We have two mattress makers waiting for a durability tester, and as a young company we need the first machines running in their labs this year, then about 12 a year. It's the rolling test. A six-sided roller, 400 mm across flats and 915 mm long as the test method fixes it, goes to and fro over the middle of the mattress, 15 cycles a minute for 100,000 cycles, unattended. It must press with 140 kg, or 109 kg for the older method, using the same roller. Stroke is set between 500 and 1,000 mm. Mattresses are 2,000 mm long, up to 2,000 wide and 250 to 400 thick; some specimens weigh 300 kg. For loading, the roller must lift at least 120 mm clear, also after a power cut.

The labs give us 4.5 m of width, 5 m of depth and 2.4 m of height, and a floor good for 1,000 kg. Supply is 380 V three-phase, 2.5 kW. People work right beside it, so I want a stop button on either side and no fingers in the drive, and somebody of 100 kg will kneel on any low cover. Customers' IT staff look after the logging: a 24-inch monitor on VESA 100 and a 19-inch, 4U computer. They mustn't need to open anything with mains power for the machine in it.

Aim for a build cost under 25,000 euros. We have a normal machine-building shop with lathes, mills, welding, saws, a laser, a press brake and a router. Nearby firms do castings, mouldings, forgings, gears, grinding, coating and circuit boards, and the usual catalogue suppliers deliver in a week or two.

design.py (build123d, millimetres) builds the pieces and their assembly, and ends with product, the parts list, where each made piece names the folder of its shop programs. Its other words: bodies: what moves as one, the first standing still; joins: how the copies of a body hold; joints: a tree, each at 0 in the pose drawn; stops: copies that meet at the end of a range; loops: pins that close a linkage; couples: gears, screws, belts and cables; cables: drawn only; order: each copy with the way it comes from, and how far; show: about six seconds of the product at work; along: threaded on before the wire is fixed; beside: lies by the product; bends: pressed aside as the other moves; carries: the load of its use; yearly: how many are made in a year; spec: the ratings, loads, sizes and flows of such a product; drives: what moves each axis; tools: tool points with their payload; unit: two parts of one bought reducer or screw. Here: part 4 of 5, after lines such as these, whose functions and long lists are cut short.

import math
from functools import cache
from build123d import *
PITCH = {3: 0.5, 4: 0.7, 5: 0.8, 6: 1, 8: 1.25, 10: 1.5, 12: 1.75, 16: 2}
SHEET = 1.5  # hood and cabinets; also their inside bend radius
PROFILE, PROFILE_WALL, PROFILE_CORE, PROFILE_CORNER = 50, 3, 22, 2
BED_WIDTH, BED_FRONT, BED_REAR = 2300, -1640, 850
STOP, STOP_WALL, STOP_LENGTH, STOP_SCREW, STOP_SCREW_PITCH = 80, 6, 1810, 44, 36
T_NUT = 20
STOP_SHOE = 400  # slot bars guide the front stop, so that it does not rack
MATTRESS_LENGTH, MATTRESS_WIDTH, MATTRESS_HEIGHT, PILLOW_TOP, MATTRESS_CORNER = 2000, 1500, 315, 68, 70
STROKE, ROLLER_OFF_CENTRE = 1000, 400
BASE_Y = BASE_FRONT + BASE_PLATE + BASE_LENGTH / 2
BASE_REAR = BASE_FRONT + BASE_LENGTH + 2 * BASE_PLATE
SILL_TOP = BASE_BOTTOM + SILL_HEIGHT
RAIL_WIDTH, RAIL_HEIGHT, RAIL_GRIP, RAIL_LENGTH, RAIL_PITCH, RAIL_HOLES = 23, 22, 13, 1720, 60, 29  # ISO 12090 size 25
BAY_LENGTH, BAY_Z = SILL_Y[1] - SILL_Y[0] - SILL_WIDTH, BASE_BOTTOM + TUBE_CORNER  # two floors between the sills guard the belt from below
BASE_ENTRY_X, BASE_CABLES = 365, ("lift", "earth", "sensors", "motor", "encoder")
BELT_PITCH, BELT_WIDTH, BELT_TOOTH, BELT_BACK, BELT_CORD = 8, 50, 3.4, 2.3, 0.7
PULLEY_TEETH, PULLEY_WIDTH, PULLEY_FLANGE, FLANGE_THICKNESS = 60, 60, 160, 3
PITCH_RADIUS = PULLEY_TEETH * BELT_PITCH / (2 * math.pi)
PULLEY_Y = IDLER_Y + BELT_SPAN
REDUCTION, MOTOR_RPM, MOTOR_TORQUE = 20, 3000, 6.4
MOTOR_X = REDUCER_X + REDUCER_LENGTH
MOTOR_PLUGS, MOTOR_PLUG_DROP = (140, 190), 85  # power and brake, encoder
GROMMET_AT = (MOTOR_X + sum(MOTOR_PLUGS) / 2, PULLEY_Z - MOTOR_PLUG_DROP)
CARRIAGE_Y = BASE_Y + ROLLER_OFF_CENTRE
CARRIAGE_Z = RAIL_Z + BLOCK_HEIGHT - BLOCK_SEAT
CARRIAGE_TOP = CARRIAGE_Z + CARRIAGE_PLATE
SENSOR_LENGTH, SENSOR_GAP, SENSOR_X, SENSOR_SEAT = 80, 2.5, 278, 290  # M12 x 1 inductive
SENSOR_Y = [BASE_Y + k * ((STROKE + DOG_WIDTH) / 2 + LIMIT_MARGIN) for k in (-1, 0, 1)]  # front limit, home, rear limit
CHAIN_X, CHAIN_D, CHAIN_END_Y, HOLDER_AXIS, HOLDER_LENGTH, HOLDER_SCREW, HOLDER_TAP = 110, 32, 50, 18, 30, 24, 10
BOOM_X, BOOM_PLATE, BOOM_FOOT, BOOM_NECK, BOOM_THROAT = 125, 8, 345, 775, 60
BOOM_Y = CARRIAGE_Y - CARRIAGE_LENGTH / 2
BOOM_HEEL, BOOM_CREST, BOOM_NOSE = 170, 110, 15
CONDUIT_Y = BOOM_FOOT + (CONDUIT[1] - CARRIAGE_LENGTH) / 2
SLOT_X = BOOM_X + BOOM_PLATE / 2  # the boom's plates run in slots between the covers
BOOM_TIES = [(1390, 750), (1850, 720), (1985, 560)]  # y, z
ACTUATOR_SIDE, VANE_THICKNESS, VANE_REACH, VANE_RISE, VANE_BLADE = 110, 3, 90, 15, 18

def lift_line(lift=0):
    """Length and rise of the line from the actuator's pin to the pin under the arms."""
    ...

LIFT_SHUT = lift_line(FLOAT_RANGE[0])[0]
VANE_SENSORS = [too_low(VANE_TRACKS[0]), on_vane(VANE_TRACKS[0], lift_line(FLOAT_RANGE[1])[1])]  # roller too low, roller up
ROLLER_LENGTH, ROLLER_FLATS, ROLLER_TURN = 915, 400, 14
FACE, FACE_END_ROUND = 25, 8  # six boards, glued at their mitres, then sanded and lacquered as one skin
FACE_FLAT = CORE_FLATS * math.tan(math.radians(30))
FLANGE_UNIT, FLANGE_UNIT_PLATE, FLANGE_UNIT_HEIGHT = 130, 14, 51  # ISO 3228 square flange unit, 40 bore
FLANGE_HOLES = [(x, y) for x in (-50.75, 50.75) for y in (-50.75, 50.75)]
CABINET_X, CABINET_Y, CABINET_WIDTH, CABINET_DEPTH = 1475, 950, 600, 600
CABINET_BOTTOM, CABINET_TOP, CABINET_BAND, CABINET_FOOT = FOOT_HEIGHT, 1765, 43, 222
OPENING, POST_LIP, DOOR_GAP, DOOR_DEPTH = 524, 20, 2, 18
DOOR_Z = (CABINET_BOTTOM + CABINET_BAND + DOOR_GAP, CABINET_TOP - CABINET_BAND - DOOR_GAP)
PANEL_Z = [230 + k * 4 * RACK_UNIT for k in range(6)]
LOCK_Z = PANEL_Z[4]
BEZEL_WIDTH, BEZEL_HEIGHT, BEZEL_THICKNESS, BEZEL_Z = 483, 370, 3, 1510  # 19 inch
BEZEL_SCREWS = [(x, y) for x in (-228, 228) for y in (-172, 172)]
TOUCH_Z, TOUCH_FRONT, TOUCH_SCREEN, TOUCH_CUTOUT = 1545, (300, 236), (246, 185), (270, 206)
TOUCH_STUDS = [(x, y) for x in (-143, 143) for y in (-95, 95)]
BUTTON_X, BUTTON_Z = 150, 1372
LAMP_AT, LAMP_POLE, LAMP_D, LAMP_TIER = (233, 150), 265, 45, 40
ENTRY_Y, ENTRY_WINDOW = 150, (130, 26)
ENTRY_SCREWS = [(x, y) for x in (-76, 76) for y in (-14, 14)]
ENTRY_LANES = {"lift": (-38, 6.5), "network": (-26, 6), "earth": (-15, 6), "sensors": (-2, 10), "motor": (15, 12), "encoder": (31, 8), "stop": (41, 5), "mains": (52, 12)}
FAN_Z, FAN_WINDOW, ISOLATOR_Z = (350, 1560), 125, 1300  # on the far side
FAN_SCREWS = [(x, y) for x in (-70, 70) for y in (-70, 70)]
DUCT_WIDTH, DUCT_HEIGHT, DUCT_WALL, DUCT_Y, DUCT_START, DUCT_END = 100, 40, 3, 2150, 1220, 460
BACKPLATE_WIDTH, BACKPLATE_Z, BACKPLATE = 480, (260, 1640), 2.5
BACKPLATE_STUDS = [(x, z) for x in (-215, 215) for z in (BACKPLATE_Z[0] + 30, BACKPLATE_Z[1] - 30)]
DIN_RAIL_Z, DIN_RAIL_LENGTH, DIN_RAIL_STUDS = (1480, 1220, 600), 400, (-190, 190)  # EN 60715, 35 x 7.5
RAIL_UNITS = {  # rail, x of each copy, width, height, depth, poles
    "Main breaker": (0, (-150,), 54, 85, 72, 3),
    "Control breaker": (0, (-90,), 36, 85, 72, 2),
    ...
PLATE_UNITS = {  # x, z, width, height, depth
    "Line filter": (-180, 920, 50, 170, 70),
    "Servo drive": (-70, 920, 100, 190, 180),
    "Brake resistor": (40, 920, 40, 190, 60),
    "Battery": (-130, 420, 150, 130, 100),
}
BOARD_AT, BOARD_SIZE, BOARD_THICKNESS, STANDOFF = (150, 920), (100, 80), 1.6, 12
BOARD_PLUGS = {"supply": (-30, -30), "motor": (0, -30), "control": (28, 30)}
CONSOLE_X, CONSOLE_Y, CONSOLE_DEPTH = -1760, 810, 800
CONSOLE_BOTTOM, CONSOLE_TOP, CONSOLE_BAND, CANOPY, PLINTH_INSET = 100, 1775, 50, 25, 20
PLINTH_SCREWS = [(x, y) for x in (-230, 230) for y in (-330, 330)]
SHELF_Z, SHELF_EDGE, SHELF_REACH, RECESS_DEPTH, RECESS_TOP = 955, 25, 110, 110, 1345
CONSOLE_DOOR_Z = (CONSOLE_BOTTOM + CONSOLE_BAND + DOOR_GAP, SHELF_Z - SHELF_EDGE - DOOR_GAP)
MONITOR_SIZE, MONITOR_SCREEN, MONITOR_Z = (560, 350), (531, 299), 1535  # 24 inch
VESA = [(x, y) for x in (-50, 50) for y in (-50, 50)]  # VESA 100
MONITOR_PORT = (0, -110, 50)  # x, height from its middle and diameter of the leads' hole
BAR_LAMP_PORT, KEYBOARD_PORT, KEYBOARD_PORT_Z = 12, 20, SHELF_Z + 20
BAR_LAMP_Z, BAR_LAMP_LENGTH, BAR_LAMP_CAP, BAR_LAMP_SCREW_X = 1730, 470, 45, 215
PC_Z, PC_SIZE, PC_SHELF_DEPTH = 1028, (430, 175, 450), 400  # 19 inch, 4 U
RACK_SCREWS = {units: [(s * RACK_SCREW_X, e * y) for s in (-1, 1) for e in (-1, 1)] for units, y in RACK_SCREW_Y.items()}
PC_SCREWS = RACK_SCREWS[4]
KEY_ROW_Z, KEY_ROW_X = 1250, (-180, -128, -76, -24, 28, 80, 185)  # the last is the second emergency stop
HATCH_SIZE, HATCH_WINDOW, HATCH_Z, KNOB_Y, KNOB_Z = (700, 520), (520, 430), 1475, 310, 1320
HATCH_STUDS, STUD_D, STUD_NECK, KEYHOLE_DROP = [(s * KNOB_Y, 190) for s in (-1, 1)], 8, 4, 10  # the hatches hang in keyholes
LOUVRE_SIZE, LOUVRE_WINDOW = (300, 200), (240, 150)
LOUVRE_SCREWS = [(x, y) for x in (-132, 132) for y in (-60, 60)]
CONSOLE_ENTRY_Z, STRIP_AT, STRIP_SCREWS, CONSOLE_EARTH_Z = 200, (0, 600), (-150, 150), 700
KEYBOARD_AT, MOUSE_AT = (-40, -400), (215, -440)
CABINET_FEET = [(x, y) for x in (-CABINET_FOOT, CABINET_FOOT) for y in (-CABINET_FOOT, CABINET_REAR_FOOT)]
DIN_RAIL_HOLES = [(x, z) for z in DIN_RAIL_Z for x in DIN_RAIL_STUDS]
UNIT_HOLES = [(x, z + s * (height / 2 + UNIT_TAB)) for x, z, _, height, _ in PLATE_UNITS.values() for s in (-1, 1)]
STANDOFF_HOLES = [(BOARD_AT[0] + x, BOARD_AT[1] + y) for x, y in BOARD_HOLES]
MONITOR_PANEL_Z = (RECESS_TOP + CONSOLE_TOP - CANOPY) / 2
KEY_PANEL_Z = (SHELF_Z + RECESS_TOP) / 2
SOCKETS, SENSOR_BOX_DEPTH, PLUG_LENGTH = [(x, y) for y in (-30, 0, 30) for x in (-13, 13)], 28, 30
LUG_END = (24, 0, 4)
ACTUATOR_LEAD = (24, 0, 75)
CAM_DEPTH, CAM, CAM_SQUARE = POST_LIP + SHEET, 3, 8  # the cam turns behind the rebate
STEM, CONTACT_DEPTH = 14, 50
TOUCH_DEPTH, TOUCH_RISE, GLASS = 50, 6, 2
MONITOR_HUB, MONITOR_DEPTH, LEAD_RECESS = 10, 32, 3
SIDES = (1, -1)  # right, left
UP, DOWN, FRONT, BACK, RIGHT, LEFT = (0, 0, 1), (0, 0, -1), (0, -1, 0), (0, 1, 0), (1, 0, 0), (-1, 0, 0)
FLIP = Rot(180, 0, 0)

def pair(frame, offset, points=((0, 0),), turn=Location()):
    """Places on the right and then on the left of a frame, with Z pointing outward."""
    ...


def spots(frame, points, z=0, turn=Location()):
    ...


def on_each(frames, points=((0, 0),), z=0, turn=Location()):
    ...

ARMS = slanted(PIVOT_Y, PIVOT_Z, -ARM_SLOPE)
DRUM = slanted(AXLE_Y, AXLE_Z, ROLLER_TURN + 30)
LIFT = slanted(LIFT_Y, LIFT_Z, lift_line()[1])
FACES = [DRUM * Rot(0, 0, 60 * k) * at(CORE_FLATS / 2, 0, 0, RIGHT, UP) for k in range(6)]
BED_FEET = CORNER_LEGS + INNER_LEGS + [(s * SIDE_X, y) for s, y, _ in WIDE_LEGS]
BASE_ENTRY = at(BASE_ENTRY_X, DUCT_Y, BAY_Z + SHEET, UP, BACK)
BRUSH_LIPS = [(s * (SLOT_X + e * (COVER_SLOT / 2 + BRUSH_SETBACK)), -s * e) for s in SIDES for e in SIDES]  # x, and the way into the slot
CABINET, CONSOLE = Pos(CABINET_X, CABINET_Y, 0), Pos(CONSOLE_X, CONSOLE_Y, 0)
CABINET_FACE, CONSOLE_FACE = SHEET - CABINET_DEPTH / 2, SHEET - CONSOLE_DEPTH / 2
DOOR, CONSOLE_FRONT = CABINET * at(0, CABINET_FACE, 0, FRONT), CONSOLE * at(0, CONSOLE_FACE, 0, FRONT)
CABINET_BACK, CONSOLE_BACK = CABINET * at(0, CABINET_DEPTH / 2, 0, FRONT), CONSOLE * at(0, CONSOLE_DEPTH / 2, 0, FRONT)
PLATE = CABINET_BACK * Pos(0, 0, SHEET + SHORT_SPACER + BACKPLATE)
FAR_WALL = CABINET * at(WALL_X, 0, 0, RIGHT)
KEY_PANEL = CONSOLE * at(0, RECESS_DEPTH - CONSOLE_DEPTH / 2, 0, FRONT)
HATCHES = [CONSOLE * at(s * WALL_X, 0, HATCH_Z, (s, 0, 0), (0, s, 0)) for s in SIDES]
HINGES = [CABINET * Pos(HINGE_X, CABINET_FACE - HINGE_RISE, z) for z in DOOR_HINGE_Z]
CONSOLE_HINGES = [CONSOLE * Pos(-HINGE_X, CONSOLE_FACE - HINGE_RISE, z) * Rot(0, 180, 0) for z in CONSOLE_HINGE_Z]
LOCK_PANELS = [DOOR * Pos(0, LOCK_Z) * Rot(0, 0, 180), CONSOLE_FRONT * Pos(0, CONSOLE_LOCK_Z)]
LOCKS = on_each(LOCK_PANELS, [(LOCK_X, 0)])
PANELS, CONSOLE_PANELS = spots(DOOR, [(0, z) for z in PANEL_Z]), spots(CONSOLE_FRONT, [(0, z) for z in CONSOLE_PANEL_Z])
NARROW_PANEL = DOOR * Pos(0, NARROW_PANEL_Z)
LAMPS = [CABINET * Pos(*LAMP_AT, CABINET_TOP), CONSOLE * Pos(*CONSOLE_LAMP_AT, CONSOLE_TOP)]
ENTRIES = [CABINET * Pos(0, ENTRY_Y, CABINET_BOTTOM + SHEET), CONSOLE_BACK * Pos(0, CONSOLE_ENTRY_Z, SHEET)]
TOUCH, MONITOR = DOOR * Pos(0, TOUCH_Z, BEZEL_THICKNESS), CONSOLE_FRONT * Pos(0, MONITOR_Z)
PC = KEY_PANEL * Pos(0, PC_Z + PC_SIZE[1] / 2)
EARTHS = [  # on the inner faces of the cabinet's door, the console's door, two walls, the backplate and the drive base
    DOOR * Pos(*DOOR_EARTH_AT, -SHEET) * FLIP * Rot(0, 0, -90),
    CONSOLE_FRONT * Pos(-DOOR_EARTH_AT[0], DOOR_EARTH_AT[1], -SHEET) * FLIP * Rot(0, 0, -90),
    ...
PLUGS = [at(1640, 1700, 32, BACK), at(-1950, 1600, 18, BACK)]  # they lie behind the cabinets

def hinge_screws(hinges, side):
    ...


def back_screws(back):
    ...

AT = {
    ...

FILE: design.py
    "Flange bolt": pair(DRUM, ROLLER_LENGTH / 2 + FLANGE_UNIT_PLATE + 2.5, FLANGE_HOLES),
    # Control cabinet
    "Cabinet floor": [CABINET * Pos(0, 0, CABINET_BOTTOM)],
    "Cabinet left wall": [CABINET],
    "Cabinet right wall": [CABINET],
    "Cabinet roof": [CABINET * Pos(0, 0, CABINET_TOP) * FLIP],
    "Cabinet rebate": [DOOR * Pos(0, 0, -CAM_DEPTH)],
    "Cabinet gasket": [DOOR * Pos(0, 0, -POST_LIP)],
    "Cabinet back": [CABINET_BACK],
    "Cabinet foot": spots(CABINET, CABINET_FEET),
    "Cabinet door": [DOOR * Pos(0, sum(DOOR_Z) / 2) * FLIP],
    "Hinge leaf": HINGES,
    "Hinge flap": HINGES,
    "Leaf screw": hinge_screws(HINGES + CONSOLE_HINGES, 1),
    "Flap screw": hinge_screws(HINGES + CONSOLE_HINGES, -1),
    "Lock": LOCKS,
    "Lock barrel": LOCKS,
    "Lock cam": LOCKS,
    "Cam screw": on_each(LOCKS, z=-CAM_DEPTH - CAM, turn=FLIP),
    "Ring nut": on_each(LOCKS + LAMPS, z=-SHEET, turn=FLIP),
    "Blank panel": spots(DOOR, [(0, z) for z in PANEL_Z if z != LOCK_Z]) + CONSOLE_PANELS[::2],
    "Lock panel": LOCK_PANELS,
    "Narrow panel": [NARROW_PANEL],
    "Panel screw": on_each(PANELS, RACK_SCREWS[4], SHEET) + spots(NARROW_PANEL, RACK_SCREWS[1], SHEET),
    "Bezel": [DOOR * Pos(0, BEZEL_Z)],
    "Bezel screw": spots(DOOR * Pos(0, BEZEL_Z), BEZEL_SCREWS, BEZEL_THICKNESS),
    "Touch panel": [TOUCH],
    "Touch screen": [TOUCH * Pos(0, 0, TOUCH_RISE)],
    "Touch panel nut": spots(TOUCH, TOUCH_STUDS, -BEZEL_THICKNESS, FLIP),
    "Stop button": [DOOR * Pos(BUTTON_X, BUTTON_Z, BEZEL_THICKNESS), KEY_PANEL * Pos(KEY_ROW_X[-1], KEY_ROW_Z)],
    "Push button": [DOOR * Pos(-BUTTON_X, BUTTON_Z, BEZEL_THICKNESS), *spots(KEY_PANEL, [(x, KEY_ROW_Z) for x in KEY_ROW_X[:2] + KEY_ROW_X[3:-1]])],
    "Lit button": [KEY_PANEL * Pos(KEY_ROW_X[2], KEY_ROW_Z)],
    "Contact block": spots(DOOR, [(s * BUTTON_X, BUTTON_Z) for s in SIDES]) + spots(KEY_PANEL, [(x, KEY_ROW_Z) for x in KEY_ROW_X], -SHEET),
    "Lamp stalk": LAMPS,
    "Green lamp": on_each(LAMPS, z=LAMP_POLE),
    "Amber lamp": on_each(LAMPS, z=LAMP_POLE + LAMP_TIER),
    "Red lamp": on_each(LAMPS, z=LAMP_POLE + 2 * LAMP_TIER),
    "Lamp cap": on_each(LAMPS, z=LAMP_POLE + 3 * LAMP_TIER),
    "Isolator handle": [FAR_WALL * Pos(0, ISOLATOR_Z)],
    "Isolator": [FAR_WALL * Pos(0, ISOLATOR_Z, -SHEET)],
    "Filter fan": [FAR_WALL * Pos(0, FAN_Z[0])],
    "Outlet filter": [FAR_WALL * Pos(0, FAN_Z[1])],
    "Filter screw": on_each(spots(FAR_WALL, [(0, z) for z in FAN_Z]), FAN_SCREWS, 3),
    "Cable entry": ENTRIES,
    "Entry screw": on_each([*ENTRIES, BASE_ENTRY], ENTRY_SCREWS, 3),
    "Back screw": back_screws(CABINET_BACK) + back_screws(CONSOLE_BACK),
    "Backplate": [PLATE],
    "Backplate stud": spots(CABINET_BACK, BACKPLATE_STUDS),
    "Backplate nut": spots(PLATE, BACKPLATE_STUDS),
    "Plate stud": spots(PLATE, DIN_RAIL_HOLES + UNIT_HOLES, -BACKPLATE),
    "DIN rail": spots(PLATE, [(0, z) for z in DIN_RAIL_Z]),
    "DIN rail nut": spots(PLATE, DIN_RAIL_HOLES, 1),
    **{name: spots(PLATE, [(x, DIN_RAIL_Z[rail]) for x in xs]) for name, (rail, xs, *_) in RAIL_UNITS.items()},
    **{name: [PLATE * Pos(x, z)] for name, (x, z, *_) in PLATE_UNITS.items()},
    "Unit nut": spots(PLATE, UNIT_HOLES, 2),
    "Lift board": [PLATE * Pos(*BOARD_AT, STANDOFF - BACKPLATE)],
    "Board standoff": spots(PLATE, STANDOFF_HOLES, -BACKPLATE),
    "Board screw": spots(PLATE, STANDOFF_HOLES, STANDOFF - BACKPLATE + BOARD_THICKNESS),
    "Earth stud": on_each(EARTHS[:4], z=-SHEET) + [EARTHS[4] * Pos(0, 0, -BACKPLATE)],
    "Earth lug": EARTHS,
    "Earth nut": on_each(EARTHS[:5], z=1),
    "Mains plug": PLUGS[:1],
    # Logging console
    "Plinth": [CONSOLE * Pos(0, 0, CONSOLE_BOTTOM) * FLIP],
    "Plinth screw": spots(CONSOLE, PLINTH_SCREWS, CONSOLE_BOTTOM + SHEET),
    "Console floor": [CONSOLE * Pos(0, 0, CONSOLE_BOTTOM)],
    "Console left wall": [CONSOLE],
    "Console right wall": [CONSOLE],
    "Canopy": [CONSOLE * Pos(0, 0, CONSOLE_TOP) * FLIP],
    "Console rebate": [CONSOLE_FRONT * Pos(0, 0, -CAM_DEPTH)],
    "Console gasket": [CONSOLE_FRONT * Pos(0, 0, -POST_LIP)],
    "Console back": [CONSOLE_BACK],

    "Console door": [CONSOLE_FRONT * Pos(0, sum(CONSOLE_DOOR_Z) / 2) * FLIP],
    "Console panel screw": on_each(CONSOLE_PANELS, RACK_SCREWS[4], SHEET),
    "Console leaf": CONSOLE_HINGES,
    "Console flap": CONSOLE_HINGES,
    "Monitor panel": [CONSOLE_FRONT * Pos(0, MONITOR_PANEL_Z) * FLIP],
    "Key panel": [KEY_PANEL * Pos(0, KEY_PANEL_Z) * FLIP],
    "Keyboard shelf": [CONSOLE * Pos(0, (RECESS_DEPTH - SHELF_REACH - CONSOLE_DEPTH) / 2, SHELF_Z) * FLIP],
    "Computer shelf": [CONSOLE * Pos(0, RECESS_DEPTH + POST_LIP + 5 + (PC_SHELF_DEPTH - CONSOLE_DEPTH) / 2, PC_Z) * FLIP],
    "Monitor grommet": [MONITOR * Pos(*MONITOR_PORT[:2])],
    "Lamp grommet": [CONSOLE_FRONT * Pos(0, BAR_LAMP_Z)],
    "Keyboard grommet": [KEY_PANEL * Pos(MOUSE_AT[0], KEYBOARD_PORT_Z)],
    "Monitor": [MONITOR],
    "Monitor screen": [MONITOR * Pos(0, 0, MONITOR_DEPTH)],
    "Monitor screw": spots(MONITOR, VESA, -SHEET, FLIP) + spots(CONSOLE_FRONT, [(s * BAR_LAMP_SCREW_X, BAR_LAMP_Z) for s in SIDES], -SHEET, FLIP),
    "Bar lamp": [CONSOLE_FRONT * Pos(0, BAR_LAMP_Z)],
    "Bar lamp cap": spots(CONSOLE_FRONT, [(s * (BAR_LAMP_LENGTH + BAR_LAMP_CAP) / 2, BAR_LAMP_Z) for s in SIDES]),
    "Computer": [PC],
    "Computer screw": spots(PC, PC_SCREWS, 3),
    "Keyboard": [CONSOLE * Pos(*KEYBOARD_AT, SHELF_Z)],
    "Mouse": [CONSOLE * Pos(*MOUSE_AT, SHELF_Z)],
    "Hatch": HATCHES,
    "Hatch stud": on_each(HATCHES, HATCH_STUDS),
    "Hatch nut": on_each(HATCHES, [(s * KNOB_Y, KNOB_Z - HATCH_Z) for s in SIDES], -SHEET, FLIP),
    "Hatch knob": on_each(HATCHES, [(s * KNOB_Y, KNOB_Z - HATCH_Z) for s in SIDES], SHEET),
    "Louvre frame": on_each(HATCHES, z=SHEET),
    "Louvre grille": on_each(HATCHES, z=SHEET),
    "Louvre screw": on_each(HATCHES, LOUVRE_SCREWS, SHEET + 3),
    "Socket strip": [CONSOLE_BACK * Pos(*STRIP_AT, SHEET)],
    "Strip screw": spots(CONSOLE_BACK * Pos(*STRIP_AT), [(x, 0) for x in STRIP_SCREWS], SHEET + 2),
    "Console plug": PLUGS[1:],
}


# ================================================================ Cables
def point(frame, x=0, y=0, z=0):
    return tuple((frame * Pos(x, y, z)).position)


def run(body, corners, d):
    """Points and ways along straight stretches, joined by bends of three and a half diameters."""
    points = [Vector(p) for p in corners]
    legs = [b - a for a, b in zip(points, points[1:])]
    through = [(points[0], legs[0])]
    for k, (corner, before, after) in enumerate(zip(points[1:], legs, legs[1:])):
        room = min(before.length * (0.48 if k else 0.96), after.length * (0.48 if k < len(legs) - 2 else 0.96))
        cut = min(3.5 * d * math.tan(math.radians(before.get_angle(after)) / 2), room)
        through += [(corner - before.normalized() * cut, before), (corner + after.normalized() * cut, after)]
    return [[body, [round(v, 1) for v in p], [round(v, 3) for v in way.normalized()]] for p, way in (*through, (points[-1], legs[-1]))]


def lead(d, colour, *corners, onto=()):
    """A cable on the frame, which may go on to moving bodies: (body, corners)."""
    return {"d": d, "finish": f"{colour} rubber", "through": [p for body, way in (("frame", corners), *onto) if way for p in run(body, way, d)]}


def on_plate(x, z, out=35):
    return point(PLATE, x, z, out)


def in_cabinet(x, y, z):
    return point(CABINET, x, y, z)


def in_console(x, y, z):
    return point(CONSOLE, x, y, z)


def terminal(name, end, x=0, out=35, copy=0):
    """A terminal in the top (end = 1) or bottom face of a unit on the backplate: its x, height and depth."""
    if name in RAIL_UNITS:
        rail, xs, _, height, *_ = RAIL_UNITS[name]
        return xs[copy] + x, DIN_RAIL_Z[rail] + end * height / 2, out
    middle, z, _, height, _ = PLATE_UNITS[name]
    return middle + x, z + end * height / 2, out


def tail(start, level):
    return [on_plate(*start), on_plate(start[0], level, start[2])]


def jumper(d, colour, start, end, level, lane=None, last=None):
    """From one terminal to another along a level, or by way of an upright lane and a second level."""
    middle = [] if lane is None else [on_plate(lane, level, start[2]), on_plate(lane, last, end[2])]
    return lead(d, colour, *tail(start, level), *middle, *tail(end, last or level)[::-1])


def to_entry(name, start, level, out=110):
    """From a terminal down through the cabinet's floor to the floor of the room."""
    x, d = ENTRY_LANES[name]
    return [*tail(start, level), on_plate(start[0], level - 60, out), in_cabinet(x, ENTRY_Y, 260), in_cabinet(x, ENTRY_Y, d / 2 + 1)]


def in_duct(name, turn):
    x, d = ENTRY_LANES[name]
    return [(CABINET_X + x, DUCT_Y + x, d / 2 + 1), (turn, DUCT_Y + x, d / 2 + 1)]


def to_base(name, level):
    """Along the duct and up through the drive base's floor."""
    return [*in_duct(name, BASE_ENTRY_X), (BASE_ENTRY_X, DUCT_Y + ENTRY_LANES[name][0], level)]


def to_motor(name, start, plug, level):
    x = MOTOR_X + MOTOR_PLUGS[plug]
    return [*to_entry(name, start, 740), *to_base(name, level), (x, DUCT_Y + 200, GROMMET_AT[1]), (x, PULLEY_Y - 45, GROMMET_AT[1])]


def socket(k, reach=0):
    return point(AT["Sensor box"][0], *SOCKETS[k], SENSOR_BOX_DEPTH + PLUG_LENGTH + reach)


def lug_end(k, reach=0):
    return point(EARTHS[k], LUG_END[0] + reach, 0, LUG_END[2])


CHAIN_LOW, CHAIN_HIGH, CHAIN_END = SILL_TOP + HOLDER_AXIS, CARRIAGE_Z - HOLDER_AXIS, CARRIAGE_Y + CHAIN_END_Y
UNDER_BEAM = (BAY_Z + SILL_TOP) / 2


def into_chain(shift, y):
    x = CHAIN_X + shift
    return [(x, y, UNDER_BEAM), (x, y - 70, UNDER_BEAM), (x, y - 150, CHAIN_LOW), (x, BASE_Y - HOLDER_LENGTH, CHAIN_LOW)]


def up_boom(shift, behind):
    """Out of the drag chain, through the conduit, and up the boom's back."""
    x, heel = CHAIN_X + shift, CARRIAGE_Y + CONDUIT_Y + behind
    return [(x, CHAIN_END - HOLDER_LENGTH, CHAIN_HIGH), (x, CHAIN_END + HOLDER_LENGTH / 2 + 6, CHAIN_HIGH), (SLOT_X, heel, CHAIN_HIGH), (SLOT_X, heel, CARRIAGE_TOP + BOOM_HEEL + 4),
            (SLOT_X, BOOM_Y + BOOM_CREST + 26 + behind, BOOM_NECK + 10 + behind / 3)]


def vane_lead(k, shift):
    y, z = VANE_SENSORS[k]
    end, out = ACTUATOR_SIDE + VANE_THICKNESS + SENSOR_GAP + SENSOR_LENGTH, socket(3 + k, 50)
    under = BASE_REAR - 220 + shift
    boom = [(BOOM_X + BOOM_PLATE + 8, BOOM_Y, BOOM_NECK + 12), (BOOM_X + BOOM_PLATE + 8, y + 160, z), (end + 40, y + 60, z), (end + 40, y, z), (end, y, z)]
    return lead(5, "yellow", socket(3 + k), out, (out[0] + 50, out[1] - 50, 160), (out[0] + 50, under, UNDER_BEAM), *into_chain(shift, under), onto=[("carriage", up_boom(shift, shift) + boom)])


def stroke_lead(k):
    y, level, end = SENSOR_Y[k], 190 + 15 * k, socket(k, 45)
    bottom = CARRIAGE_Z - SENSOR_GAP - SENSOR_LENGTH
    return lead(5, "yellow", (SENSOR_X, y, bottom), (SENSOR_X, y, level), (end[0], end[1] - 60, level), end, socket(k))


def to_door(d, colour, start, level, end):
    """Along the right wall and over the hinge, in a slack loop, to the back of a unit in the door."""
    wall = [*tail(start, level), in_cabinet(235, 200, level), in_cabinet(235, -150, level), in_cabinet(235, -150, level - 80)]
    x, z, depth = end
    return lead(d, colour, *wall, onto=[("door", [point(DOOR, 190, level - 110, -90), point(DOOR, 190, level - 40, -90), point(DOOR, x, z, -depth - 45), point(DOOR, x, z, -depth)])])


def to_computer(d, colour, x, z, *corners):
    return lead(d, colour, *corners, point(PC, x, z, -PC_SIZE[2] - 60), point(PC, x, z, -PC_SIZE[2]))


def from_strip(x, *corners):
    return lead(7, "black", point(AT["Socket strip"][0], x, 0, 72), point(AT["Socket strip"][0], x, 0, 130), *corners)


def on_board(x, y, out=0):
    return point(AT["Lift board"][0], x, y, BOARD_THICKNESS + out)


def to_console(name):
    """From the cabinet's floor along the duct, and in through the console's back."""
    x, d = ENTRY_LANES[name]
    return [in_cabinet(x, ENTRY_Y, 260), in_cabinet(x, ENTRY_Y, d / 2 + 1), *in_duct(name, CONSOLE_X + x), in_console(x, 620, d / 2 + 1), in_console(x, 500, CONSOLE_ENTRY_Z), in_console(x, 280, CONSOLE_ENTRY_Z)]


MAINS_X, BATTERY_POLES = ENTRY_LANES["mains"][0], (245, 32)
MONITOR_LEADS = [point(MONITOR, x, MONITOR_PORT[1], out) for x in (-10, 10) for out in (-70, LEAD_RECESS)]

# Supply rails
#   380 V 3~ 10 A: plug > main switch > main breaker > two contactors in series > filter > servo drive (6 A, 18 A peak) > motor, 4 x 2.5 mm2.
#     The drive's 24 V output works the motor's brake through the same cable; its encoder has a screened cable of its own.
#   220 V 6 A: one phase from the main breaker, and neutral > control breaker > power supply.
#   24 V 20 A: power supply > buffer module > two lift contactors in series > lift board (9 A, fused at 10 A on the board) > actuator, 2 x 1.5 mm2; and > branch fuse.
#     The battery reaches the buffer module through the main switch's fifth and sixth pole: it lifts the roller after a power cut,
#     and nothing but its own lead is live when the switch is locked off.
#   24 V 4 x 2 A: branch fuse > PLC and sensors; safety relay and contactors; the drive's logic and the brake; touch panel, lamp and fan.
#   Two stop buttons, on the cabinet and on the console, lie in series in both channels of the safety relay. It takes the drive's torque off,
#     so that the brake shuts, and drops all four contactors and the feed of the lift's relays; the black button resets it, through
#     the contactors' mirror contacts. Each button's leads end on its contact block.
#   The sensors go by the sensor box and its trunk to the terminal strip: front and rear limit from there to the drive's own inputs,
#     which brake it at peak torque; home, roller up and roller too low to the PLC's.
#   The console has its own 220 V plug: socket strip > computer, monitor and bar lamp; the computer feeds its keys, fans and lamp with 24 V.
#   Each line below is a cable of several cores; the ties that hold them to the walls and the boom are left out
CABLES = [
    # Mains
    lead(12, "black", point(PLUGS[0]), point(PLUGS[0], z=-80), in_cabinet(165, 330, 7), in_cabinet(MAINS_X + 70, ENTRY_Y, 7), in_cabinet(MAINS_X, ENTRY_Y, 7), in_cabinet(MAINS_X, ENTRY_Y, 200),
         in_cabinet(265, 110, 300), in_cabinet(265, 110, ISOLATOR_Z - 220), in_cabinet(265, 0, ISOLATOR_Z - 110), in_cabinet(265, 0, ISOLATOR_Z - 35)),
    lead(10, "black", in_cabinet(265, 0, ISOLATOR_Z + 35), in_cabinet(265, 0, ISOLATOR_Z + 100), in_cabinet(265, 130, ISOLATOR_Z + 170), in_cabinet(200, 190, 1625), *tail(terminal("Main breaker", 1, -8), 1625)[::-1]),
    jumper(10, "black", terminal("Main breaker", -1, -8), terminal("Contactor", -1), 1390),
    jumper(10, "black", terminal("Contactor", 1, -5), terminal("Contactor", 1, 0, copy=1), 1565),
    jumper(10, "black", terminal("Contactor", -1, copy=1), terminal("Line filter", 1), 1365, 8, 1065),
    jumper(10, "black", terminal("Line filter", -1), terminal("Servo drive", -1, -30), 780),
    jumper(8, "black", terminal("Servo drive", 1, 25, 50), terminal("Brake resistor", 1, 0, 50), 1050),
    jumper(6, "black", terminal("Main breaker", 1, 14, 20), terminal("Control breaker", 1, 0, 20), 1555),
    jumper(6, "black", terminal("Control breaker", -1, 0, 20), terminal("Power supply", 1, 0, 20), 1330),
    # 24 V and signals
    jumper(7, "blue", terminal("Power supply", -1), terminal("Buffer module", -1, -12), 1120),
    lead(7, "blue", *tail(terminal("Battery", 1, -40, 80), 525), on_plate(-60, 525, 140), in_cabinet(200, 130, 600), in_cabinet(*BATTERY_POLES, 750), in_cabinet(*BATTERY_POLES, ISOLATOR_Z - 35)),
    lead(7, "blue", in_cabinet(*BATTERY_POLES, ISOLATOR_Z + 35), in_cabinet(*BATTERY_POLES, ISOLATOR_Z + 120), in_cabinet(180, 140, ISOLATOR_Z + 120), on_plate(100, 1345, 80), *tail(terminal("Buffer module", 1, 12, 80), 1345)[::-1]),
    jumper(7, "blue", terminal("Buffer module", -1, 0, 65), terminal("Lift contactor", 1, 0, 55), 1090, -225, 700),
    jumper(7, "blue", terminal("Lift contactor", -1), terminal("Lift contactor", -1, copy=1), 525),
    lead(7, "blue", *tail(terminal("Lift contactor", 1, 0, 55, 1), 720), on_plate(BOARD_AT[0] + BOARD_PLUGS["supply"][0], 720, 55), on_board(BOARD_PLUGS["supply"][0], -100, 8), on_board(*BOARD_PLUGS["supply"], 8)),
    jumper(5, "yellow", terminal("Safety relay", -1, -12, 10), terminal("Lift contactor", 1, -15, 10), 1405, -218, 675),
    jumper(5, "yellow", terminal("Lift contactor", 1, 15, 20), terminal("Lift contactor", 1, 15, 20, 1), 670),
    jumper(5, "yellow", terminal("Terminal strip", 1, -65, 22), terminal("Servo drive", -1, 40, 22), 760),
    jumper(6, "blue", terminal("Buffer module", 1, -8, 20), terminal("Branch fuse", 1, 0, 20), 1315),
    jumper(6, "blue", terminal("Branch fuse", -1, 0, 50), terminal("PLC", -1, -48, 50), 1140),
    jumper(6, "blue", terminal("PLC", 1, 10), terminal("Safety relay", -1), 1340),
    jumper(5, "blue", terminal("Safety relay", 1, -12, 20), terminal("Contactor", 1, 15, 20, 1), 1555),
    jumper(5, "blue", terminal("Safety relay", 1, 0, 20), terminal("Contactor", 1, 15, 20), 1585),
    jumper(5, "yellow", terminal("Safety relay", 1, 12, 12), terminal("Servo drive", 1, 10, 12), 1570, 210, 1075),
    lead(5, "yellow", *tail(terminal("Safety relay", 1, 12, 22), 1590), on_plate(218, 1590, 22), on_plate(218, 1100, 22), on_board(BOARD_PLUGS["control"][0] + 6, 100, 8), on_board(BOARD_PLUGS["control"][0] + 6, BOARD_PLUGS["control"][1], 8)),
    jumper(6, "blue", terminal("PLC", -1, -60, 20), terminal("Servo drive", 1, -20, 20), 1095),
    jumper(8, "blue", terminal("PLC", -1, 60), terminal("Terminal strip", 1, 50, 22), 1120, 222, 690),
    lead(6, "blue", *tail(terminal("PLC", -1, 30, 20), 1080), on_board(BOARD_PLUGS["control"][0], 100, 8), on_board(*BOARD_PLUGS["control"], 8)),
    lead(5, "blue", *tail(terminal("Terminal strip", -1, 70, 22), 530), in_cabinet(255, 150, 470), in_cabinet(270, 0, 470), in_cabinet(270, 0, FAN_Z[0] + FAN_WINDOW / 2 - 1)),
    lead(6, "grey", *tail(terminal("PLC", 1, 65, 45), 1320), in_cabinet(*LAMP_AT, 1400), point(LAMPS[0], z=-STEM)),
    to_door(7, "grey", terminal("PLC", 1, 40, 45), 1390, (60, TOUCH_Z - 60, TOUCH_DEPTH - BEZEL_THICKNESS)),
    to_door(6, "yellow", terminal("Safety relay", -1, 12, 60), 1375, (BUTTON_X, BUTTON_Z, CONTACT_DEPTH)),
    to_door(5, "blue", terminal("Safety relay", -1, -12, 60), 1360, (-BUTTON_X, BUTTON_Z, CONTACT_DEPTH)),
    # To the machine
    lead(12, "orange", *to_motor("motor", terminal("Servo drive", -1, 5, 90), 0, GROMMET_AT[1])),
    lead(8, "green", *to_motor("encoder", terminal("Servo drive", -1, 30, 90), 1, 120)),
    lead(10, "grey", *to_entry("sensors", terminal("Terminal strip", -1, -30, 22), 500), *to_base("sensors", 310), (BASE_ENTRY_X, BASE_REAR - 250, 310), socket(5, 70), socket(5)),
    lead(6.5, "black", on_board(*BOARD_PLUGS["motor"], 8), *to_entry("lift", (BOARD_AT[0] + BOARD_PLUGS["motor"][0], BOARD_AT[1] - 90, 19), 760), *to_base("lift", 140), (BASE_ENTRY_X, DUCT_Y - 110, 140), (300, DUCT_Y - 160, UNDER_BEAM), *into_chain(0, DUCT_Y - 160),
         onto=[("carriage", up_boom(0, 0) + [(ACTUATOR_LEAD[2], BOOM_Y - 20, BOOM_NECK + 15), (ACTUATOR_LEAD[2], BOOM_TIES[0][0] - 40, BOOM_NECK + 15)]),
               ("actuator", [point(LIFT, -10, 0, ACTUATOR_LEAD[2]), point(LIFT, *ACTUATOR_LEAD)])]),
    *[stroke_lead(k) for k in range(3)],
    vane_lead(0, 9),
    vane_lead(1, -9),
    # The round drag chain, in which the lift's cable and the two sensor leads lie; its links are drawn as one hose
    {"d": CHAIN_D, "finish": "black plastic", "through": [["frame", [CHAIN_X, BASE_Y + HOLDER_LENGTH / 2, CHAIN_LOW], FRONT], ["frame", [CHAIN_X, BASE_Y - HOLDER_LENGTH, CHAIN_LOW], FRONT],
                                                          ["carriage", [CHAIN_X, CHAIN_END - HOLDER_LENGTH, CHAIN_HIGH], BACK], ["carriage", [CHAIN_X, CHAIN_END + HOLDER_LENGTH / 2, CHAIN_HIGH], BACK]]},
    # Earth
    lead(6, "#8fb82a", in_cabinet(265, 0, ISOLATOR_Z - 35), in_cabinet(280, -20, ISOLATOR_Z - 120), lug_end(2, 60), lug_end(2)),
    lead(6, "#8fb82a", lug_end(2), lug_end(2, 40), in_cabinet(240, 140, 520), lug_end(4, 60), lug_end(4)),
    lead(6, "#8fb82a", lug_end(2), lug_end(2, 50), in_cabinet(250, -170, 640), onto=[("door", [lug_end(0, 60), lug_end(0)])]),
    lead(6, "#8fb82a", lug_end(4), lug_end(4, 70), in_cabinet(ENTRY_LANES["earth"][0], ENTRY_Y, 260), in_cabinet(ENTRY_LANES["earth"][0], ENTRY_Y, 4), *to_base("earth", 130), (300, DUCT_Y + 70, 130), (370, BASE_REAR - 130, 130), lug_end(5, 60), lug_end(5)),
    lead(6, "#8fb82a", point(AT["Socket strip"][0], -STRIP_SCREWS[1] + 10, 0, 22), in_console(-230, 376, STRIP_AT[1]), in_console(-270, 100, 780), lug_end(3, 60), lug_end(3)),
    lead(6, "#8fb82a", lug_end(3), lug_end(3, 50), in_console(-250, -270, 700), onto=[("console door", [lug_end(1, 60), lug_end(1)])]),
    # Console
    to_computer(6, "grey", 150, -40, *tail(terminal("PLC", -1, -35, 45), 1130), on_plate(75, 1080, 110), *to_console("network"), in_console(150, 230, 700)),
    lead(5, "yellow", *tail(terminal("Safety relay", -1, 0, 75), 1395), on_plate(190, 1330, 120), on_plate(190, 700, 120), *to_console("stop"),
         in_console(KEY_ROW_X[-1], 260, 700), in_console(KEY_ROW_X[-1], 260, KEY_ROW_Z), point(KEY_PANEL, KEY_ROW_X[-1], KEY_ROW_Z, -SHEET - CONTACT_DEPTH)),
    lead(8, "black", point(PLUGS[1]), point(PLUGS[1], z=-70), in_console(ENTRY_LANES["encoder"][0], 600, 5), in_console(ENTRY_LANES["encoder"][0], 480, CONSOLE_ENTRY_Z), in_console(ENTRY_LANES["encoder"][0], 310, CONSOLE_ENTRY_Z),
         in_console(210, 376, 450), in_console(210, 376, STRIP_AT[1]), point(AT["Socket strip"][0], STRIP_SCREWS[1] - 10, 0, 22)),
    from_strip(-80, point(PC, -170, -40, -PC_SIZE[2] - 70), point(PC, -170, -40, -PC_SIZE[2])),
    from_strip(0, in_console(-10, 268, MONITOR_Z + MONITOR_PORT[1]), *MONITOR_LEADS[:2]),
    from_strip(80, in_console(0, 268, BAR_LAMP_Z), in_console(0, CONSOLE_FACE - LEAD_RECESS, BAR_LAMP_Z)),
    to_computer(6, "black", 10, 50, *MONITOR_LEADS[:1:-1], in_console(10, 220, 1380)),
    to_computer(6, "grey", 190, 50, point(LAMPS[1], z=-STEM), point(LAMPS[1], z=-100), in_console(190, 220, 1500)),
    *[to_computer(4, "blue", s * 120, 50, point(place, 0, -LOUVRE_WINDOW[1] / 2 + 2, -20), point(place, 0, -130, -20), in_console(s * 120, 220, 1280)) for s, place in zip(SIDES, HATCHES)],
    *[to_computer(4, "blue", x / 2, 70, point(KEY_PANEL, x, KEY_ROW_Z, -SHEET - CONTACT_DEPTH), in_console(x, -150, KEY_ROW_Z), in_console(x / 2, 220, KEY_ROW_Z)) for x in KEY_ROW_X[:-1]],
    *[to_computer(4, "black", 60 + shift, -60, point(place, x, y, 10), point(place, x, y + 18, 10), in_console(MOUSE_AT[0] + shift, -302, KEYBOARD_PORT_Z), in_console(MOUSE_AT[0] + shift, -240, KEYBOARD_PORT_Z), in_console(60 + shift, 220, KEYBOARD_PORT_Z))
      for place, x, y, shift in ((AT["Keyboard"][0], 190, 67.5, -4), (AT["Mouse"][0], 0, 52.5, 4))],
]


# ================================================================ Bodies, joins and order of assembly
def copies(*names):
    """Names of all copies of these pieces, or of those whose numbers follow a name in a tuple."""
    picked = [(n, *range(1, len(AT[n]) + 1)) if isinstance(n, str) else n for n in names]
    return [f"{name}-{k}" for name, *numbers in picked for k in numbers]


def some(name, first, last):
    return (name, *range(first, last + 1))


def way_of(place, direction=UP):
    return [round(v, 4) + 0 for v in (place * Pos(*direction)).position - place.position]


def put(way, travel, *names):
    return [{"put": copies(*names), "from": list(way), "travel": travel}]


def by(path, *names):
    return [{"put": copies(*names), "path": [list(move) for move in path]}]


def each(way, travel, *names):
    return [{"put": [copy], "from": list(way), "travel": travel} for copy in copies(*names)]


def fit(travel, *names, direction=UP):
    """Each copy comes along its own axis, or along another direction of its own."""
    steps = []
    for name in names:
        ways = {}
        for copy in copies(name):
            piece, _, number = copy.rpartition("-")
            ways.setdefault(tuple(way_of(AT[piece][int(number) - 1], direction)), []).append(copy)
        steps += [{"put": those, "from": list(way), "travel": travel} for way, those in ways.items()]
    return steps


def group(name, way, travel, *steps):
    return [{"group": name, "steps": [step for part in steps for step in part]}, {"put": [f"@{name}"], "from": list(way), "travel": travel}]


def joined(how, *pairs):
    """Each of the first with each of the second."""
    return [[a, b, how] for first, second in pairs for a in copies(first) for b in copies(second)]


def matched(how, *pairs):
    """The first with the first, the second with the second, and so on."""
    return [[a, b, how] for first, second in pairs for a, b in zip(copies(first), copies(second))]


BODIES = {
    "frame": copies("Side rail"),
    "carriage": copies("Carriage plate", "Guide block", "Block screw", "Belt spacer", "Belt clamp", "Clamp screw", "Boom plate", "Cable conduit", "Conduit grommet", "Boom tie", "Boom lug", "Cross bar", "Bar end", "Fork dowel", "Upright", "Upright screw",
                       "Fork block", "Cheek", "Pivot pin", "Pin screw", "Pivot inner ring", "Vane sensor", ("Sensor nut", 4, 5),
                       ("Chain holder", 2), ("Holder screw", 3, 4), ("Clevis pin", 1), ("Clevis clip", 1)),
    "arms": copies("Arm", "Pivot outer ring", "Thrust ring", "Arm tube", "Arm tube end", "Arm dowel", "Arm lug", "Arm screw", "Pinch screw", "Pinch nut", "Axle", "Collar", "Collar screw", "End weight", "Weight screw",
                   "Flange ring", "Ring screw", "Link roller", ("Clevis pin", 2), ("Clevis clip", 2)),
    "roller": copies("Roller face", "Cleat", "Face insert", "Face washer", "Face screw", "Rim screw", "Roller end", "Roller rib", "Ballast disc", "Rod tube", "Tie rod", "Rod washer", "Rod nut", "Flange housing", "Flange washer", "Flange bolt"),
    "actuator": copies("Actuator", "Vane", "Vane screw"),
    "lift rod": copies("Actuator rod", "Link nut", "Slotted link"),
    "pulley": copies("Drive pulley", "Reducer output", "Pulley key", "End washer", "End screw"),
    "rotor": copies("Servo rotor", "Reducer input", "Hub screw"),
    "idler": copies("Idler", "Idler outer ring"),
    "front stop": copies(("Mattress stop", 1), "Stop T-nut", some("Stop screw", 1, 4), some("Short spacer", 1, 4)),
    "door": copies("Cabinet door", "Hinge flap", some("Flap screw", 1, 6), ("Lock", 1), ("Ring nut", 1), "Bezel", "Bezel screw", "Touch panel", "Touch screen", "Touch panel nut", ("Stop button", 1),
                   ("Push button", 1), ("Contact block", 1, 2), ("Earth stud", 1), ("Earth lug", 1), ("Earth nut", 1), some("Blank panel", 1, 5), ("Lock panel", 1), "Narrow panel", "Panel screw"),
    "door cam": copies(("Lock barrel", 1), ("Lock cam", 1), ("Cam screw", 1)),
    "console door": copies("Console door", "Console flap", some("Flap screw", 7, 10), ("Lock", 2), ("Ring nut", 2), ("Earth stud", 2), ("Earth lug", 2), ("Earth nut", 2),
                           ("Blank panel", 6, 7), ("Lock panel", 2), "Console panel screw"),
    "console cam": copies(("Lock barrel", 2), ("Lock cam", 2), ("Cam screw", 2)),
}

# Every screw on the carriage, lift, arms, roller, pulley and motor is set in thread-locker, but for those with lock nuts and those of the uprights and weights
JOINS = [
    # Fillet welds in the drive base, the carriage, the forks, the arms' tube and the ducts
    *joined("weld", ("Beam", "Sill"), (("Beam end", 1, 3), ("Beam", 1)), (("Beam end", 2, 4), ("Beam", 2)), ("Idler fork", "Front plate"), ("Hood angle", "Rear plate"), ("Hood tread", "Hood"), ("Sensor angle", ("Beam", 1)), ("Chain trough", ("Sill", 1, 2)),
            ("Front floor", ("Sill", 1, 2)), ("Rear floor", ("Sill", 2, 3)),
            (("Foot pad", 1, 2), ("Sill", 1)), (("Foot pad", 3, 4), ("Sill", 2)), (("Foot pad", 5, 6), ("Sill", 3)),
            ("Boom plate", "Carriage plate"), ("Cable conduit", ("Boom plate", 1)), ("Boom tie", "Boom plate"), ("Boom lug", ("Boom tie", 1)), ("Cross bar", "Boom plate"), ("Bar end", "Cross bar"),
            ("Arm tube end", "Arm tube"), ("Arm lug", "Arm tube"), ("Cabinet duct", "Machine duct"), ("Console duct", "Aisle duct")),
    *matched("weld", ("Rail pad", "Beam"), ("Fork block", "Upright"), ("Cheek", "Fork block")),
    # Spot and stitch welds in the cabinets
    *joined("weld", (some("Foot pad", 7, 10), "Cabinet floor"), *[(f"Cabinet {hand} wall", part) for hand in ("left", "right") for part in ("Cabinet floor", "Cabinet roof", "Cabinet rebate")],
            *[(f"Console {hand} wall", part) for hand in ("left", "right") for part in ("Console floor", "Canopy", "Console rebate", "Monitor panel", "Key panel", "Keyboard shelf", "Computer shelf")]),
    *joined("glue", ("Deck sheet", "Deck board"), ("Cabinet gasket", "Cabinet rebate"), ("Console gasket", "Console rebate")),
    *joined("glue", *[(("Roller face", k), ("Roller face", k % 6 + 1)) for k in range(1, 7)]),
    *joined("glue", ("Touch screen", "Touch panel"), ("Bar lamp cap", "Bar lamp")),  # parts of bought units, which come joined as their makers choose
    *joined("press", ("Idler outer ring", "Idler"), ("Conduit grommet", "Cable conduit"), ("Bracket dowel", "Rear plate"), (("Hatch stud", 1, 2), ("Hatch", 1)), (("Hatch stud", 3, 4), ("Hatch", 2)),
            (("Fork dowel", 1, 2), ("Bar end", 1)), (("Fork dowel", 3, 4), ("Bar end", 2)), (("Arm dowel", 1, 2), ("Arm", 1)), (("Arm dowel", 3, 4), ("Arm", 2)),
            ("Backplate stud", "Cabinet back"), ("Plate stud", "Backplate"), ("Board standoff", "Backplate"), (("Hatch nut", 1, 2), "Console right wall"), (("Hatch nut", 3, 4), "Console left wall"),
            *[(("Earth stud", k + 1), sheet) for k, sheet in enumerate(("Cabinet door", "Console door", "Cabinet right wall", "Console left wall", "Backplate"))]),
    *joined("press", *[(some("Face insert", 4 * k - 3, 4 * k), ("Roller face", k)) for k in range(1, 7)]),
    *matched("crimp", ("Right brush", ("Brush holder", 1, 2)), ("Left brush", ("Brush holder", 3, 4))),
    *matched("press", ("Pivot outer ring", "Arm"), ("Thrust ring", "Arm"), (("End cap", 1, 2), "Table side"), (("End cap", 3, 4), "Side rail")),
    *joined("snap", ("Grommet", "Rear plate"), ("Monitor grommet", "Monitor panel"), ("Lamp grommet", "Monitor panel"), ("Keyboard grommet", "Key panel")),
    *joined("clamp", ("Arm", "Axle"), *[(name, ("DIN rail", rail + 1)) for name, (rail, *_) in RAIL_UNITS.items()]),
    *joined("rests", ("Mattress", "Deck sheet"), ("Keyboard", "Keyboard shelf"), ("Mouse", "Keyboard shelf")),
]

BED_ORDER = group(
    "bed", UP, 300,
    put(LEFT, 60, ("Table rail", 2)), put(RIGHT, 60, "Bearer"), put(LEFT, 70, some("Bearer screw", 6, 10)), put(RIGHT, 1500, "Deck T-nut"),
    put(RIGHT, 60, ("Table rail", 1)), put(RIGHT, 70, some("Bearer screw", 1, 5)), put(BACK, 80, "Rear stop T-nut"), put(FRONT, 1100, "Stop T-nut"),
    put(DOWN, 60, some("Leg", 5, 8)), fit(70, "Leg screw"), fit(60, "Tie", "Outrigger"), fit(90, "Tie screw"), put(RIGHT, 60, ("Rail T-nut", 9)), put(LEFT, 60, ("Rail T-nut", 10)),
    put(FRONT, 60, ("End rail", 1)), put(BACK, 60, ("End rail", 2)), put(RIGHT, 1520, "Base T-nut"), fit(70, "End rail screw"),
    each(RIGHT, 60, ("Side rail", 1), ("Table side", 1)), each(LEFT, 60, ("Side rail", 2), ("Table side", 2)), fit(70, "Side rail screw"),
    put(RIGHT, 60, ("Splice", 1)), put(LEFT, 60, ("Splice", 2)), fit(20, "Splice plate"), fit(90, "Outrigger screw", "Splice screw"), put(BACK, 2460, some("Rail T-nut", 1, 8)),
    put(DOWN, 60, some("Leg", 1, 4), "Wide leg"), put(DOWN, 180, "Leg T-nut"), put(DOWN, 60, "Gusset"), fit(20, "Gusset screw"), fit(20, "End cap"),
    *[group(f"bed foot {k}", DOWN, 40, put(UP, 10, ("Bed foot", k)), put(UP, 40, ("Bed foot nut", k))) for k in range(1, len(BED_FEET) + 1)],
) + put(UP, 30, "Deck board") + fit(30, "Deck screw") + put(UP, 30, "Deck sheet") + put(UP, 30, some("Short spacer", 1, 6)) + put(UP, 100, ("Mattress stop", 2)) + fit(40, ("Stop screw", 5, 6))


def stand(foot, first_nut):
    return [step for k in range(1, len(AT[foot]) + 1) for step in group(f"{foot.lower()} {k}", DOWN, 70, put(UP, 10, (foot, k)), put(UP, 80, ("Foot nut", first_nut + k - 1)))]


COVERED = [k + 1 for k, place in enumerate(AT["Rail screw"]) if min(abs(place.position.Y - block.position.Y) for block in AT["Guide block"]) < 48]
BASE_ORDER = group(
    "drive base", UP, 400,
    put(UP, 60, ("Sill", 1)), put(UP, 60, "Beam"), put(DOWN, 60, ("Sill", 2, 3)), fit(30, "Beam end"), put(DOWN, 30, "Front floor", "Rear floor", some("Foot pad", 1, 6)),
    put(UP, 30, "Rail pad"), put(UP, 250, "Chain trough"), put(RIGHT, 60, "Sensor angle"),
    group("front wall", FRONT, 160, put(UP, 10, "Front plate"), put(BACK, 30, "Idler fork")), group("rear wall", BACK, 30, put(UP, 10, "Rear plate"), put(BACK, 30, "Hood angle")), fit(30, "End plate screw"), stand("Base foot", 1),
    fit(30, "Base entry", some("Entry screw", 9, 12)),
    put(UP, 40, ("Guide rail", 1), ("Guide block", 1, 2)), put(UP, 40, ("Guide rail", 2), ("Guide block", 3, 4)),
    fit(40, ("Rail screw", *[k for k in range(1, 2 * RAIL_HOLES + 1) if k not in COVERED])),
    [{**step, "aside": {block: [0, -2 * RAIL_PITCH, 0] for block in copies("Guide block")}} for step in fit(40, ("Rail screw", *COVERED))],
    fit(140, "Jack bolt"), fit(130, "Jack nut"),
    group("idler", BACK, 80, put(UP, 10, "Idler axle"), put(RIGHT, 90, ("Idler inner ring", 1), ("Idler outer ring", 1)), put(LEFT, 120, "Idler"),
          put(LEFT, 90, ("Idler inner ring", 2), ("Idler outer ring", 2)), fit(60, "Bearing ring")),
    fit(30, "Bracket dowel"), put(BACK, 30, "Motor bracket"), fit(40, "Bracket screw"),
    put(RIGHT, 160, "Reducer", "Reducer output", "Reducer input"), fit(40, "Reducer screw"), put(BACK, 20, "Pulley key"), put(LEFT, 70, "Drive pulley"), fit(30, "End washer", "End screw"),
    put(RIGHT, 70, "Servo motor", "Servo rotor"), fit(30, "Motor screw"), fit(70, "Hub screw"), [{"put": copies("Belt"), "in_place": "threaded"}],
    fit(20, "Buffer", "Grommet", "Sensor box", ("Earth lug", 6), "Earth screw"), fit(40, "Sensor box screw"), put(DOWN, 80, "Stroke sensor"), fit(70, ("Sensor nut", 1, 2, 3)),
    put(UP, 50, ("Chain holder", 1)), fit(50, ("Holder screw", 1, 2)),
) + put(UP, 100, "Long spacer") + fit(60, "Base screw")

CARRIAGE_ORDER = [
    *by([(0, 0, -10), (75, 0, 0), (0, 0, 100)], "Belt clamp"), *put(UP, 40, "Belt spacer"),
    *group("carriage", UP, 100,
           put(UP, 10, "Carriage plate"), put(UP, 30, "Boom plate"), put(UP, 130, "Cable conduit"), group("lug tie", UP, 150, put(UP, 10, ("Boom tie", 1)), put(FRONT, 30, "Boom lug")), put(UP, 330, ("Boom tie", 2, 3)),
           group("cross bar", UP, 80, put(UP, 10, "Cross bar"), fit(20, "Bar end"), fit(30, "Fork dowel")), fit(20, "Conduit grommet"), fit(50, ("Chain holder", 2), ("Holder screw", 3, 4))),
    *fit(30, "Block screw"), *fit(60, "Clamp screw"),
    *[step for k, way in ((1, RIGHT), (2, LEFT)) for step in group(f"fork {k}", way, 90, put(UP, 10, ("Cheek", k)), fit(20, ("Fork block", k), ("Upright", k)))],
    *fit(30, "Upright screw"),
    *group("lift", FRONT, 180, put(UP, 10, "Actuator", "Actuator rod"), fit(40, "Link nut"), fit(40, "Slotted link", direction=RIGHT), fit(20, "Vane", "Vane screw")),
    *by([(55, 0, 0), (0, 80, 0), (0, 0, 300)], ("Clevis pin", 1)), *fit(25, ("Clevis clip", 1), direction=LEFT), *put(RIGHT, 40, "Link roller"),
    *[step for k in (1, 2) for step in group(f"vane sensor {k}", RIGHT, 30, put(UP, 10, ("Vane sensor", k)), put(LEFT, 30, ("Sensor nut", k + 3)))],
]


def arm(k, way):
    return group(f"arm {k}", way, 150, put(UP, 10, ("Arm", k)), put(way, 40, ("Pivot outer ring", k), ("Pivot inner ring", k)), fit(20, ("Thrust ring", k)))


ROLLER_ORDER = group(
    "roller and arms", way_of(ARMS, FRONT), 400,
    put(UP, 10, ("Roller end", 2)), put(RIGHT, 60, "Tie rod"), fit(30, some("Rod washer", 7, 12), some("Rod nut", 7, 12)),
    put(RIGHT, 940, some("Rod tube", 13, 18)), each(RIGHT, 660, ("Ballast disc", 4), ("Roller rib", 2), ("Ballast disc", 2)),
    put(RIGHT, 640, some("Rod tube", 1, 6)), each(RIGHT, 360, ("Ballast disc", 1), ("Roller rib", 1), ("Ballast disc", 3)),
    put(RIGHT, 330, some("Rod tube", 7, 12)), fit(50, ("Roller end", 1), some("Rod washer", 1, 6), some("Rod nut", 1, 6)),
    *[group(f"face {k}", way_of(FACES[k - 1]), 60, put(UP, 10, ("Roller face", k)), fit(30, some("Face insert", 4 * k - 3, 4 * k), ("Cleat", 2 * k - 1, 2 * k), direction=DOWN),
            fit(50, some("Face washer", 4 * k - 3, 4 * k), some("Face screw", 4 * k - 3, 4 * k))) for k in range(1, 7)],
    fit(40, "Rim screw"), put(RIGHT, 60, ("Flange housing", 1), ("Flange ring", 1)), put(LEFT, 60, ("Flange housing", 2), ("Flange ring", 2)), fit(40, "Flange washer", "Flange bolt"),
    put(RIGHT, 1200, "Axle"), fit(20, "Ring screw"), fit(180, ("Collar", 1, 2)),
    arm(1, RIGHT), group("arm tube", LEFT, 40, put(UP, 10, "Arm tube"), fit(20, "Arm tube end"), fit(20, "Arm lug", direction=RIGHT)), arm(2, LEFT),
    fit(40, "Arm screw"), fit(50, "Arm dowel"), fit(80, "Pinch screw"), fit(20, "Pinch nut"),
) + fit(80, "Pivot pin", "Pin screw") + fit(60, ("Clevis pin", 2)) + fit(25, ("Clevis clip", 2), direction=LEFT) + fit(120, ("Collar", 3, 4), "End weight") + fit(40, "Collar screw", "Weight screw")

COVER_ORDER = [
    *put(BACK, 1800, "Middle cover"), *put(RIGHT, 320, ("Side cover", 1)), *put(LEFT, 320, ("Side cover", 2)), *group("hood", BACK, 240, put(UP, 10, "Hood"), put(FRONT, 240, "Hood tread")), *fit(20, "Cover screw"),
    *[{"put": [holder, brush], "from": [-way, 0, 0], "travel": 40} for holder, brush, (_, way) in zip(copies("Brush holder"), copies("Right brush", "Left brush"), BRUSH_LIPS)], *fit(20, "Brush screw"),
    *group("duct", UP, 60, put(UP, 10, "Cabinet duct"), put(LEFT, 30, "Machine duct")),
    *group("console duct", UP, 60, put(UP, 10, "Console duct"), put(RIGHT, 30, "Aisle duct")),
]


def earthed(k):
    return fit(20, ("Earth stud", k), direction=DOWN) + fit(50, ("Earth lug", k), ("Earth nut", k))


def lamp(k):
    return put(UP, 30, *[(name, k) for name in ("Lamp stalk", "Green lamp", "Amber lamp", "Red lamp", "Lamp cap")]) + fit(20, ("Ring nut", k + 2))


def lock(k):
    return put(FRONT, 40, ("Lock", k), ("Lock barrel", k)) + fit(30, ("Ring nut", k))


def hung(k, leaf, flap, first, last):
    """A door's hinges, and its cam, which comes through the open back."""
    return [*[step for n in range(1, len(AT[leaf]) + 1) for step in put(FRONT, 20, (leaf, n), (flap, n))], *fit(20, some("Leaf screw", first, last), some("Flap screw", first, last)),
            *by([(0, 40, 0), (150 * SIDES[k - 1], 0, 0), (0, CONSOLE_DEPTH, 0)], ("Lock cam", k)), *fit(20, ("Cam screw", k))]


def hatch(k, way):
    """It is offered up high, and dropped into its keyholes."""
    built, _ = group(f"hatch {k}", way, 0, put(UP, 10, ("Hatch", k)), fit(20, ("Hatch stud", 2 * k - 1, 2 * k)))
    return [built, {"put": [f"@hatch {k}"], "path": [[0, 0, KEYHOLE_DROP], [30 * v for v in way]]}]


CABINET_ORDER = group(
    "cabinet", UP, 100,
    put(UP, 10, "Cabinet floor"), put(DOWN, 20, some("Foot pad", 7, 10)), put(UP, 60, "Cabinet left wall"), group("right wall", UP, 60, put(UP, 10, "Cabinet right wall"), earthed(3)),
    put(UP, 1700, "Cabinet rebate"), put(UP, 60, "Cabinet roof"), put(FRONT, 40, "Cabinet gasket"), stand("Cabinet foot", 7), lamp(1),
    fit(70, "Filter fan", "Outlet filter", "Filter screw", "Isolator handle"), by([(-120, 0, 0), (0, CABINET_DEPTH, 0)], "Isolator"), fit(70, ("Cable entry", 1), some("Entry screw", 1, 4)),
    group("door", FRONT, 80, put(UP, 10, "Cabinet door"), earthed(1), fit(20, "Bezel", "Bezel screw"), put(FRONT, 60, "Touch panel", "Touch screen"), fit(20, "Touch panel nut", ("Stop button", 1), ("Push button", 1)),
          fit(20, ("Contact block", 1, 2), direction=DOWN), fit(20, some("Blank panel", 1, 5), ("Lock panel", 1), "Narrow panel", "Panel screw"), lock(1)),
    hung(1, "Hinge leaf", "Hinge flap", 1, 6),
    group("switchgear", BACK, 230, put(UP, 10, "Cabinet back"), fit(40, "Backplate stud", direction=DOWN), fit(40, some("Short spacer", 7, 10)),
          group("backplate", FRONT, 30, put(UP, 10, "Backplate"), fit(20, "Board standoff", "Plate stud", direction=DOWN), earthed(5), fit(20, "DIN rail", "DIN rail nut"),
                put(RIGHT, 450, *RAIL_UNITS),
                fit(20, *PLATE_UNITS, "Unit nut", "Lift board", "Board screw")),
          fit(20, "Backplate nut")),
    fit(20, some("Back screw", 1, 8)),
) + put(UP, 50, "Mains plug")

CONSOLE_ORDER = group(
    "console", UP, 100,
    put(UP, 10, "Console floor"), group("console left", UP, 50, put(UP, 10, "Console left wall"), fit(50, ("Hatch nut", 3, 4)), earthed(4)),
    group("console right", UP, 50, put(UP, 10, "Console right wall"), fit(50, ("Hatch nut", 1, 2))), put(UP, 1700, "Console rebate"),
    each(UP, 850, "Keyboard shelf", "Computer shelf", "Key panel", "Monitor panel"), put(UP, 40, "Canopy"), put(FRONT, 140, "Console gasket"),
    put(DOWN, 20, "Plinth"), fit(50, "Plinth screw"), lamp(2), fit(10, "Monitor grommet", "Lamp grommet", "Keyboard grommet"),
    put(FRONT, 30, "Monitor", "Monitor screen"), put(FRONT, 30, "Bar lamp", "Bar lamp cap"), fit(20, "Monitor screw", some("Push button", 2, 6), "Lit button", ("Stop button", 2)), fit(20, some("Contact block", 3, 9), direction=DOWN),
    put(FRONT, 580, "Computer"), fit(20, "Computer screw"), put(UP, 30, "Keyboard", "Mouse"),
    group("console door", FRONT, 40, put(UP, 10, "Console door"), earthed(2), fit(20, ("Blank panel", 6, 7), ("Lock panel", 2), "Console panel screw"), lock(2)),
    hung(2, "Console leaf", "Console flap", 7, 10),
    hatch(1, RIGHT), hatch(2, LEFT), fit(20, "Hatch knob"), put(RIGHT, 60, ("Louvre frame", 1), ("Louvre grille", 1)), put(LEFT, 60, ("Louvre frame", 2), ("Louvre grille", 2)), fit(20, "Louvre screw"),
    group("console back", BACK, 90, put(UP, 10, "Console back"), fit(20, ("Cable entry", 2), some("Entry screw", 5, 8), "Socket strip", "Strip screw")), fit(20, some("Back screw", 9, 16)),
) + put(UP, 50, "Console plug")

LOADING_ORDER = put(FRONT, 1700, "Mattress") + put(UP, 100, ("Mattress stop", 1)) + fit(40, some("Stop screw", 1, 4))


# ================================================================ The product
S235, S355, C45, DC01 = "mild steel S235", "structural steel S355", "steel C45", "steel DC01"
EXTRUSION, ALUMINIUM, STEEL, PLASTIC = "aluminium 6063-T6", "aluminium 6061-T6", "steel", "plastic"
PALE, WHITE, GREY, DARK = "#e9e8e4 paint", "#ecebe8 paint", "#c9c6bd paint", "#45464b paint"
ZINC, BLACKENED, BLACK, CASE = "zinc steel", "blackened steel", "black plastic", "#c9c8c4 plastic"


def made(name, material, finish, **more):
    return {"folder": name.lower().replace(" ", "_"), "material": material, "finish": finish, **more}


def unit(name, material, finish, grams, threads=(), **more):
    return {"bought": name, "material": material, "finish": finish, "grams": grams, **({"threads": threads} if threads else {}), **more}


def tapped(d, points, start, end, pitch=0, male=False):
    return [{"male": male, "d": d, "pitch": pitch or PITCH[d], "from": [x, y, start], "to": [x, y, end]} for x, y in points]


def threaded(d, points, start, end, pitch=0):
    return tapped(d, points, start, end, pitch, True)


def joint(name, kind, on, moves, place, axis, **more):
    return {"name": name, "type": kind, "on": on, "moves": moves, "at": list(point(place)), "axis": list(axis), **more}


STEM_THREAD, NUT_THREAD = threaded(22, [(0, 0)], 0, -STEM, 1.5), tapped(22, [(0, 0)], 0, -STEM, 1.5)
STROKE_RANGE = (-STROKE / 2 - ROLLER_OFF_CENTRE, STROKE / 2 - ROLLER_OFF_CENTRE)
STOP_RANGE = (BED_FRONT + PROFILE + (STOP_SHOE + MATTRESS_WIDTH) / 2 + STOP_SCREW, MATTRESS_WIDTH + 2 * STOP_SCREW - (STOP_SHOE + STOP_SCREW_PITCH + T_NUT) / 2)
FEED = PULLEY_TEETH * BELT_PITCH  # mm for a turn of the pulley
THRUST = round(MOTOR_TORQUE * REDUCTION * 0.94 * 1000 / PITCH_RADIUS, -1)  # N, with the reducer's losses
ROLLING = -360 / (6 * FACE_FLAT + 2 * math.pi * FACE)  # degrees of the roller for each mm of stroke
SLACK = lift_line()[0] - LIFT_SHUT


def placed(name, piece):
    return [place * piece for place in AT[name]]
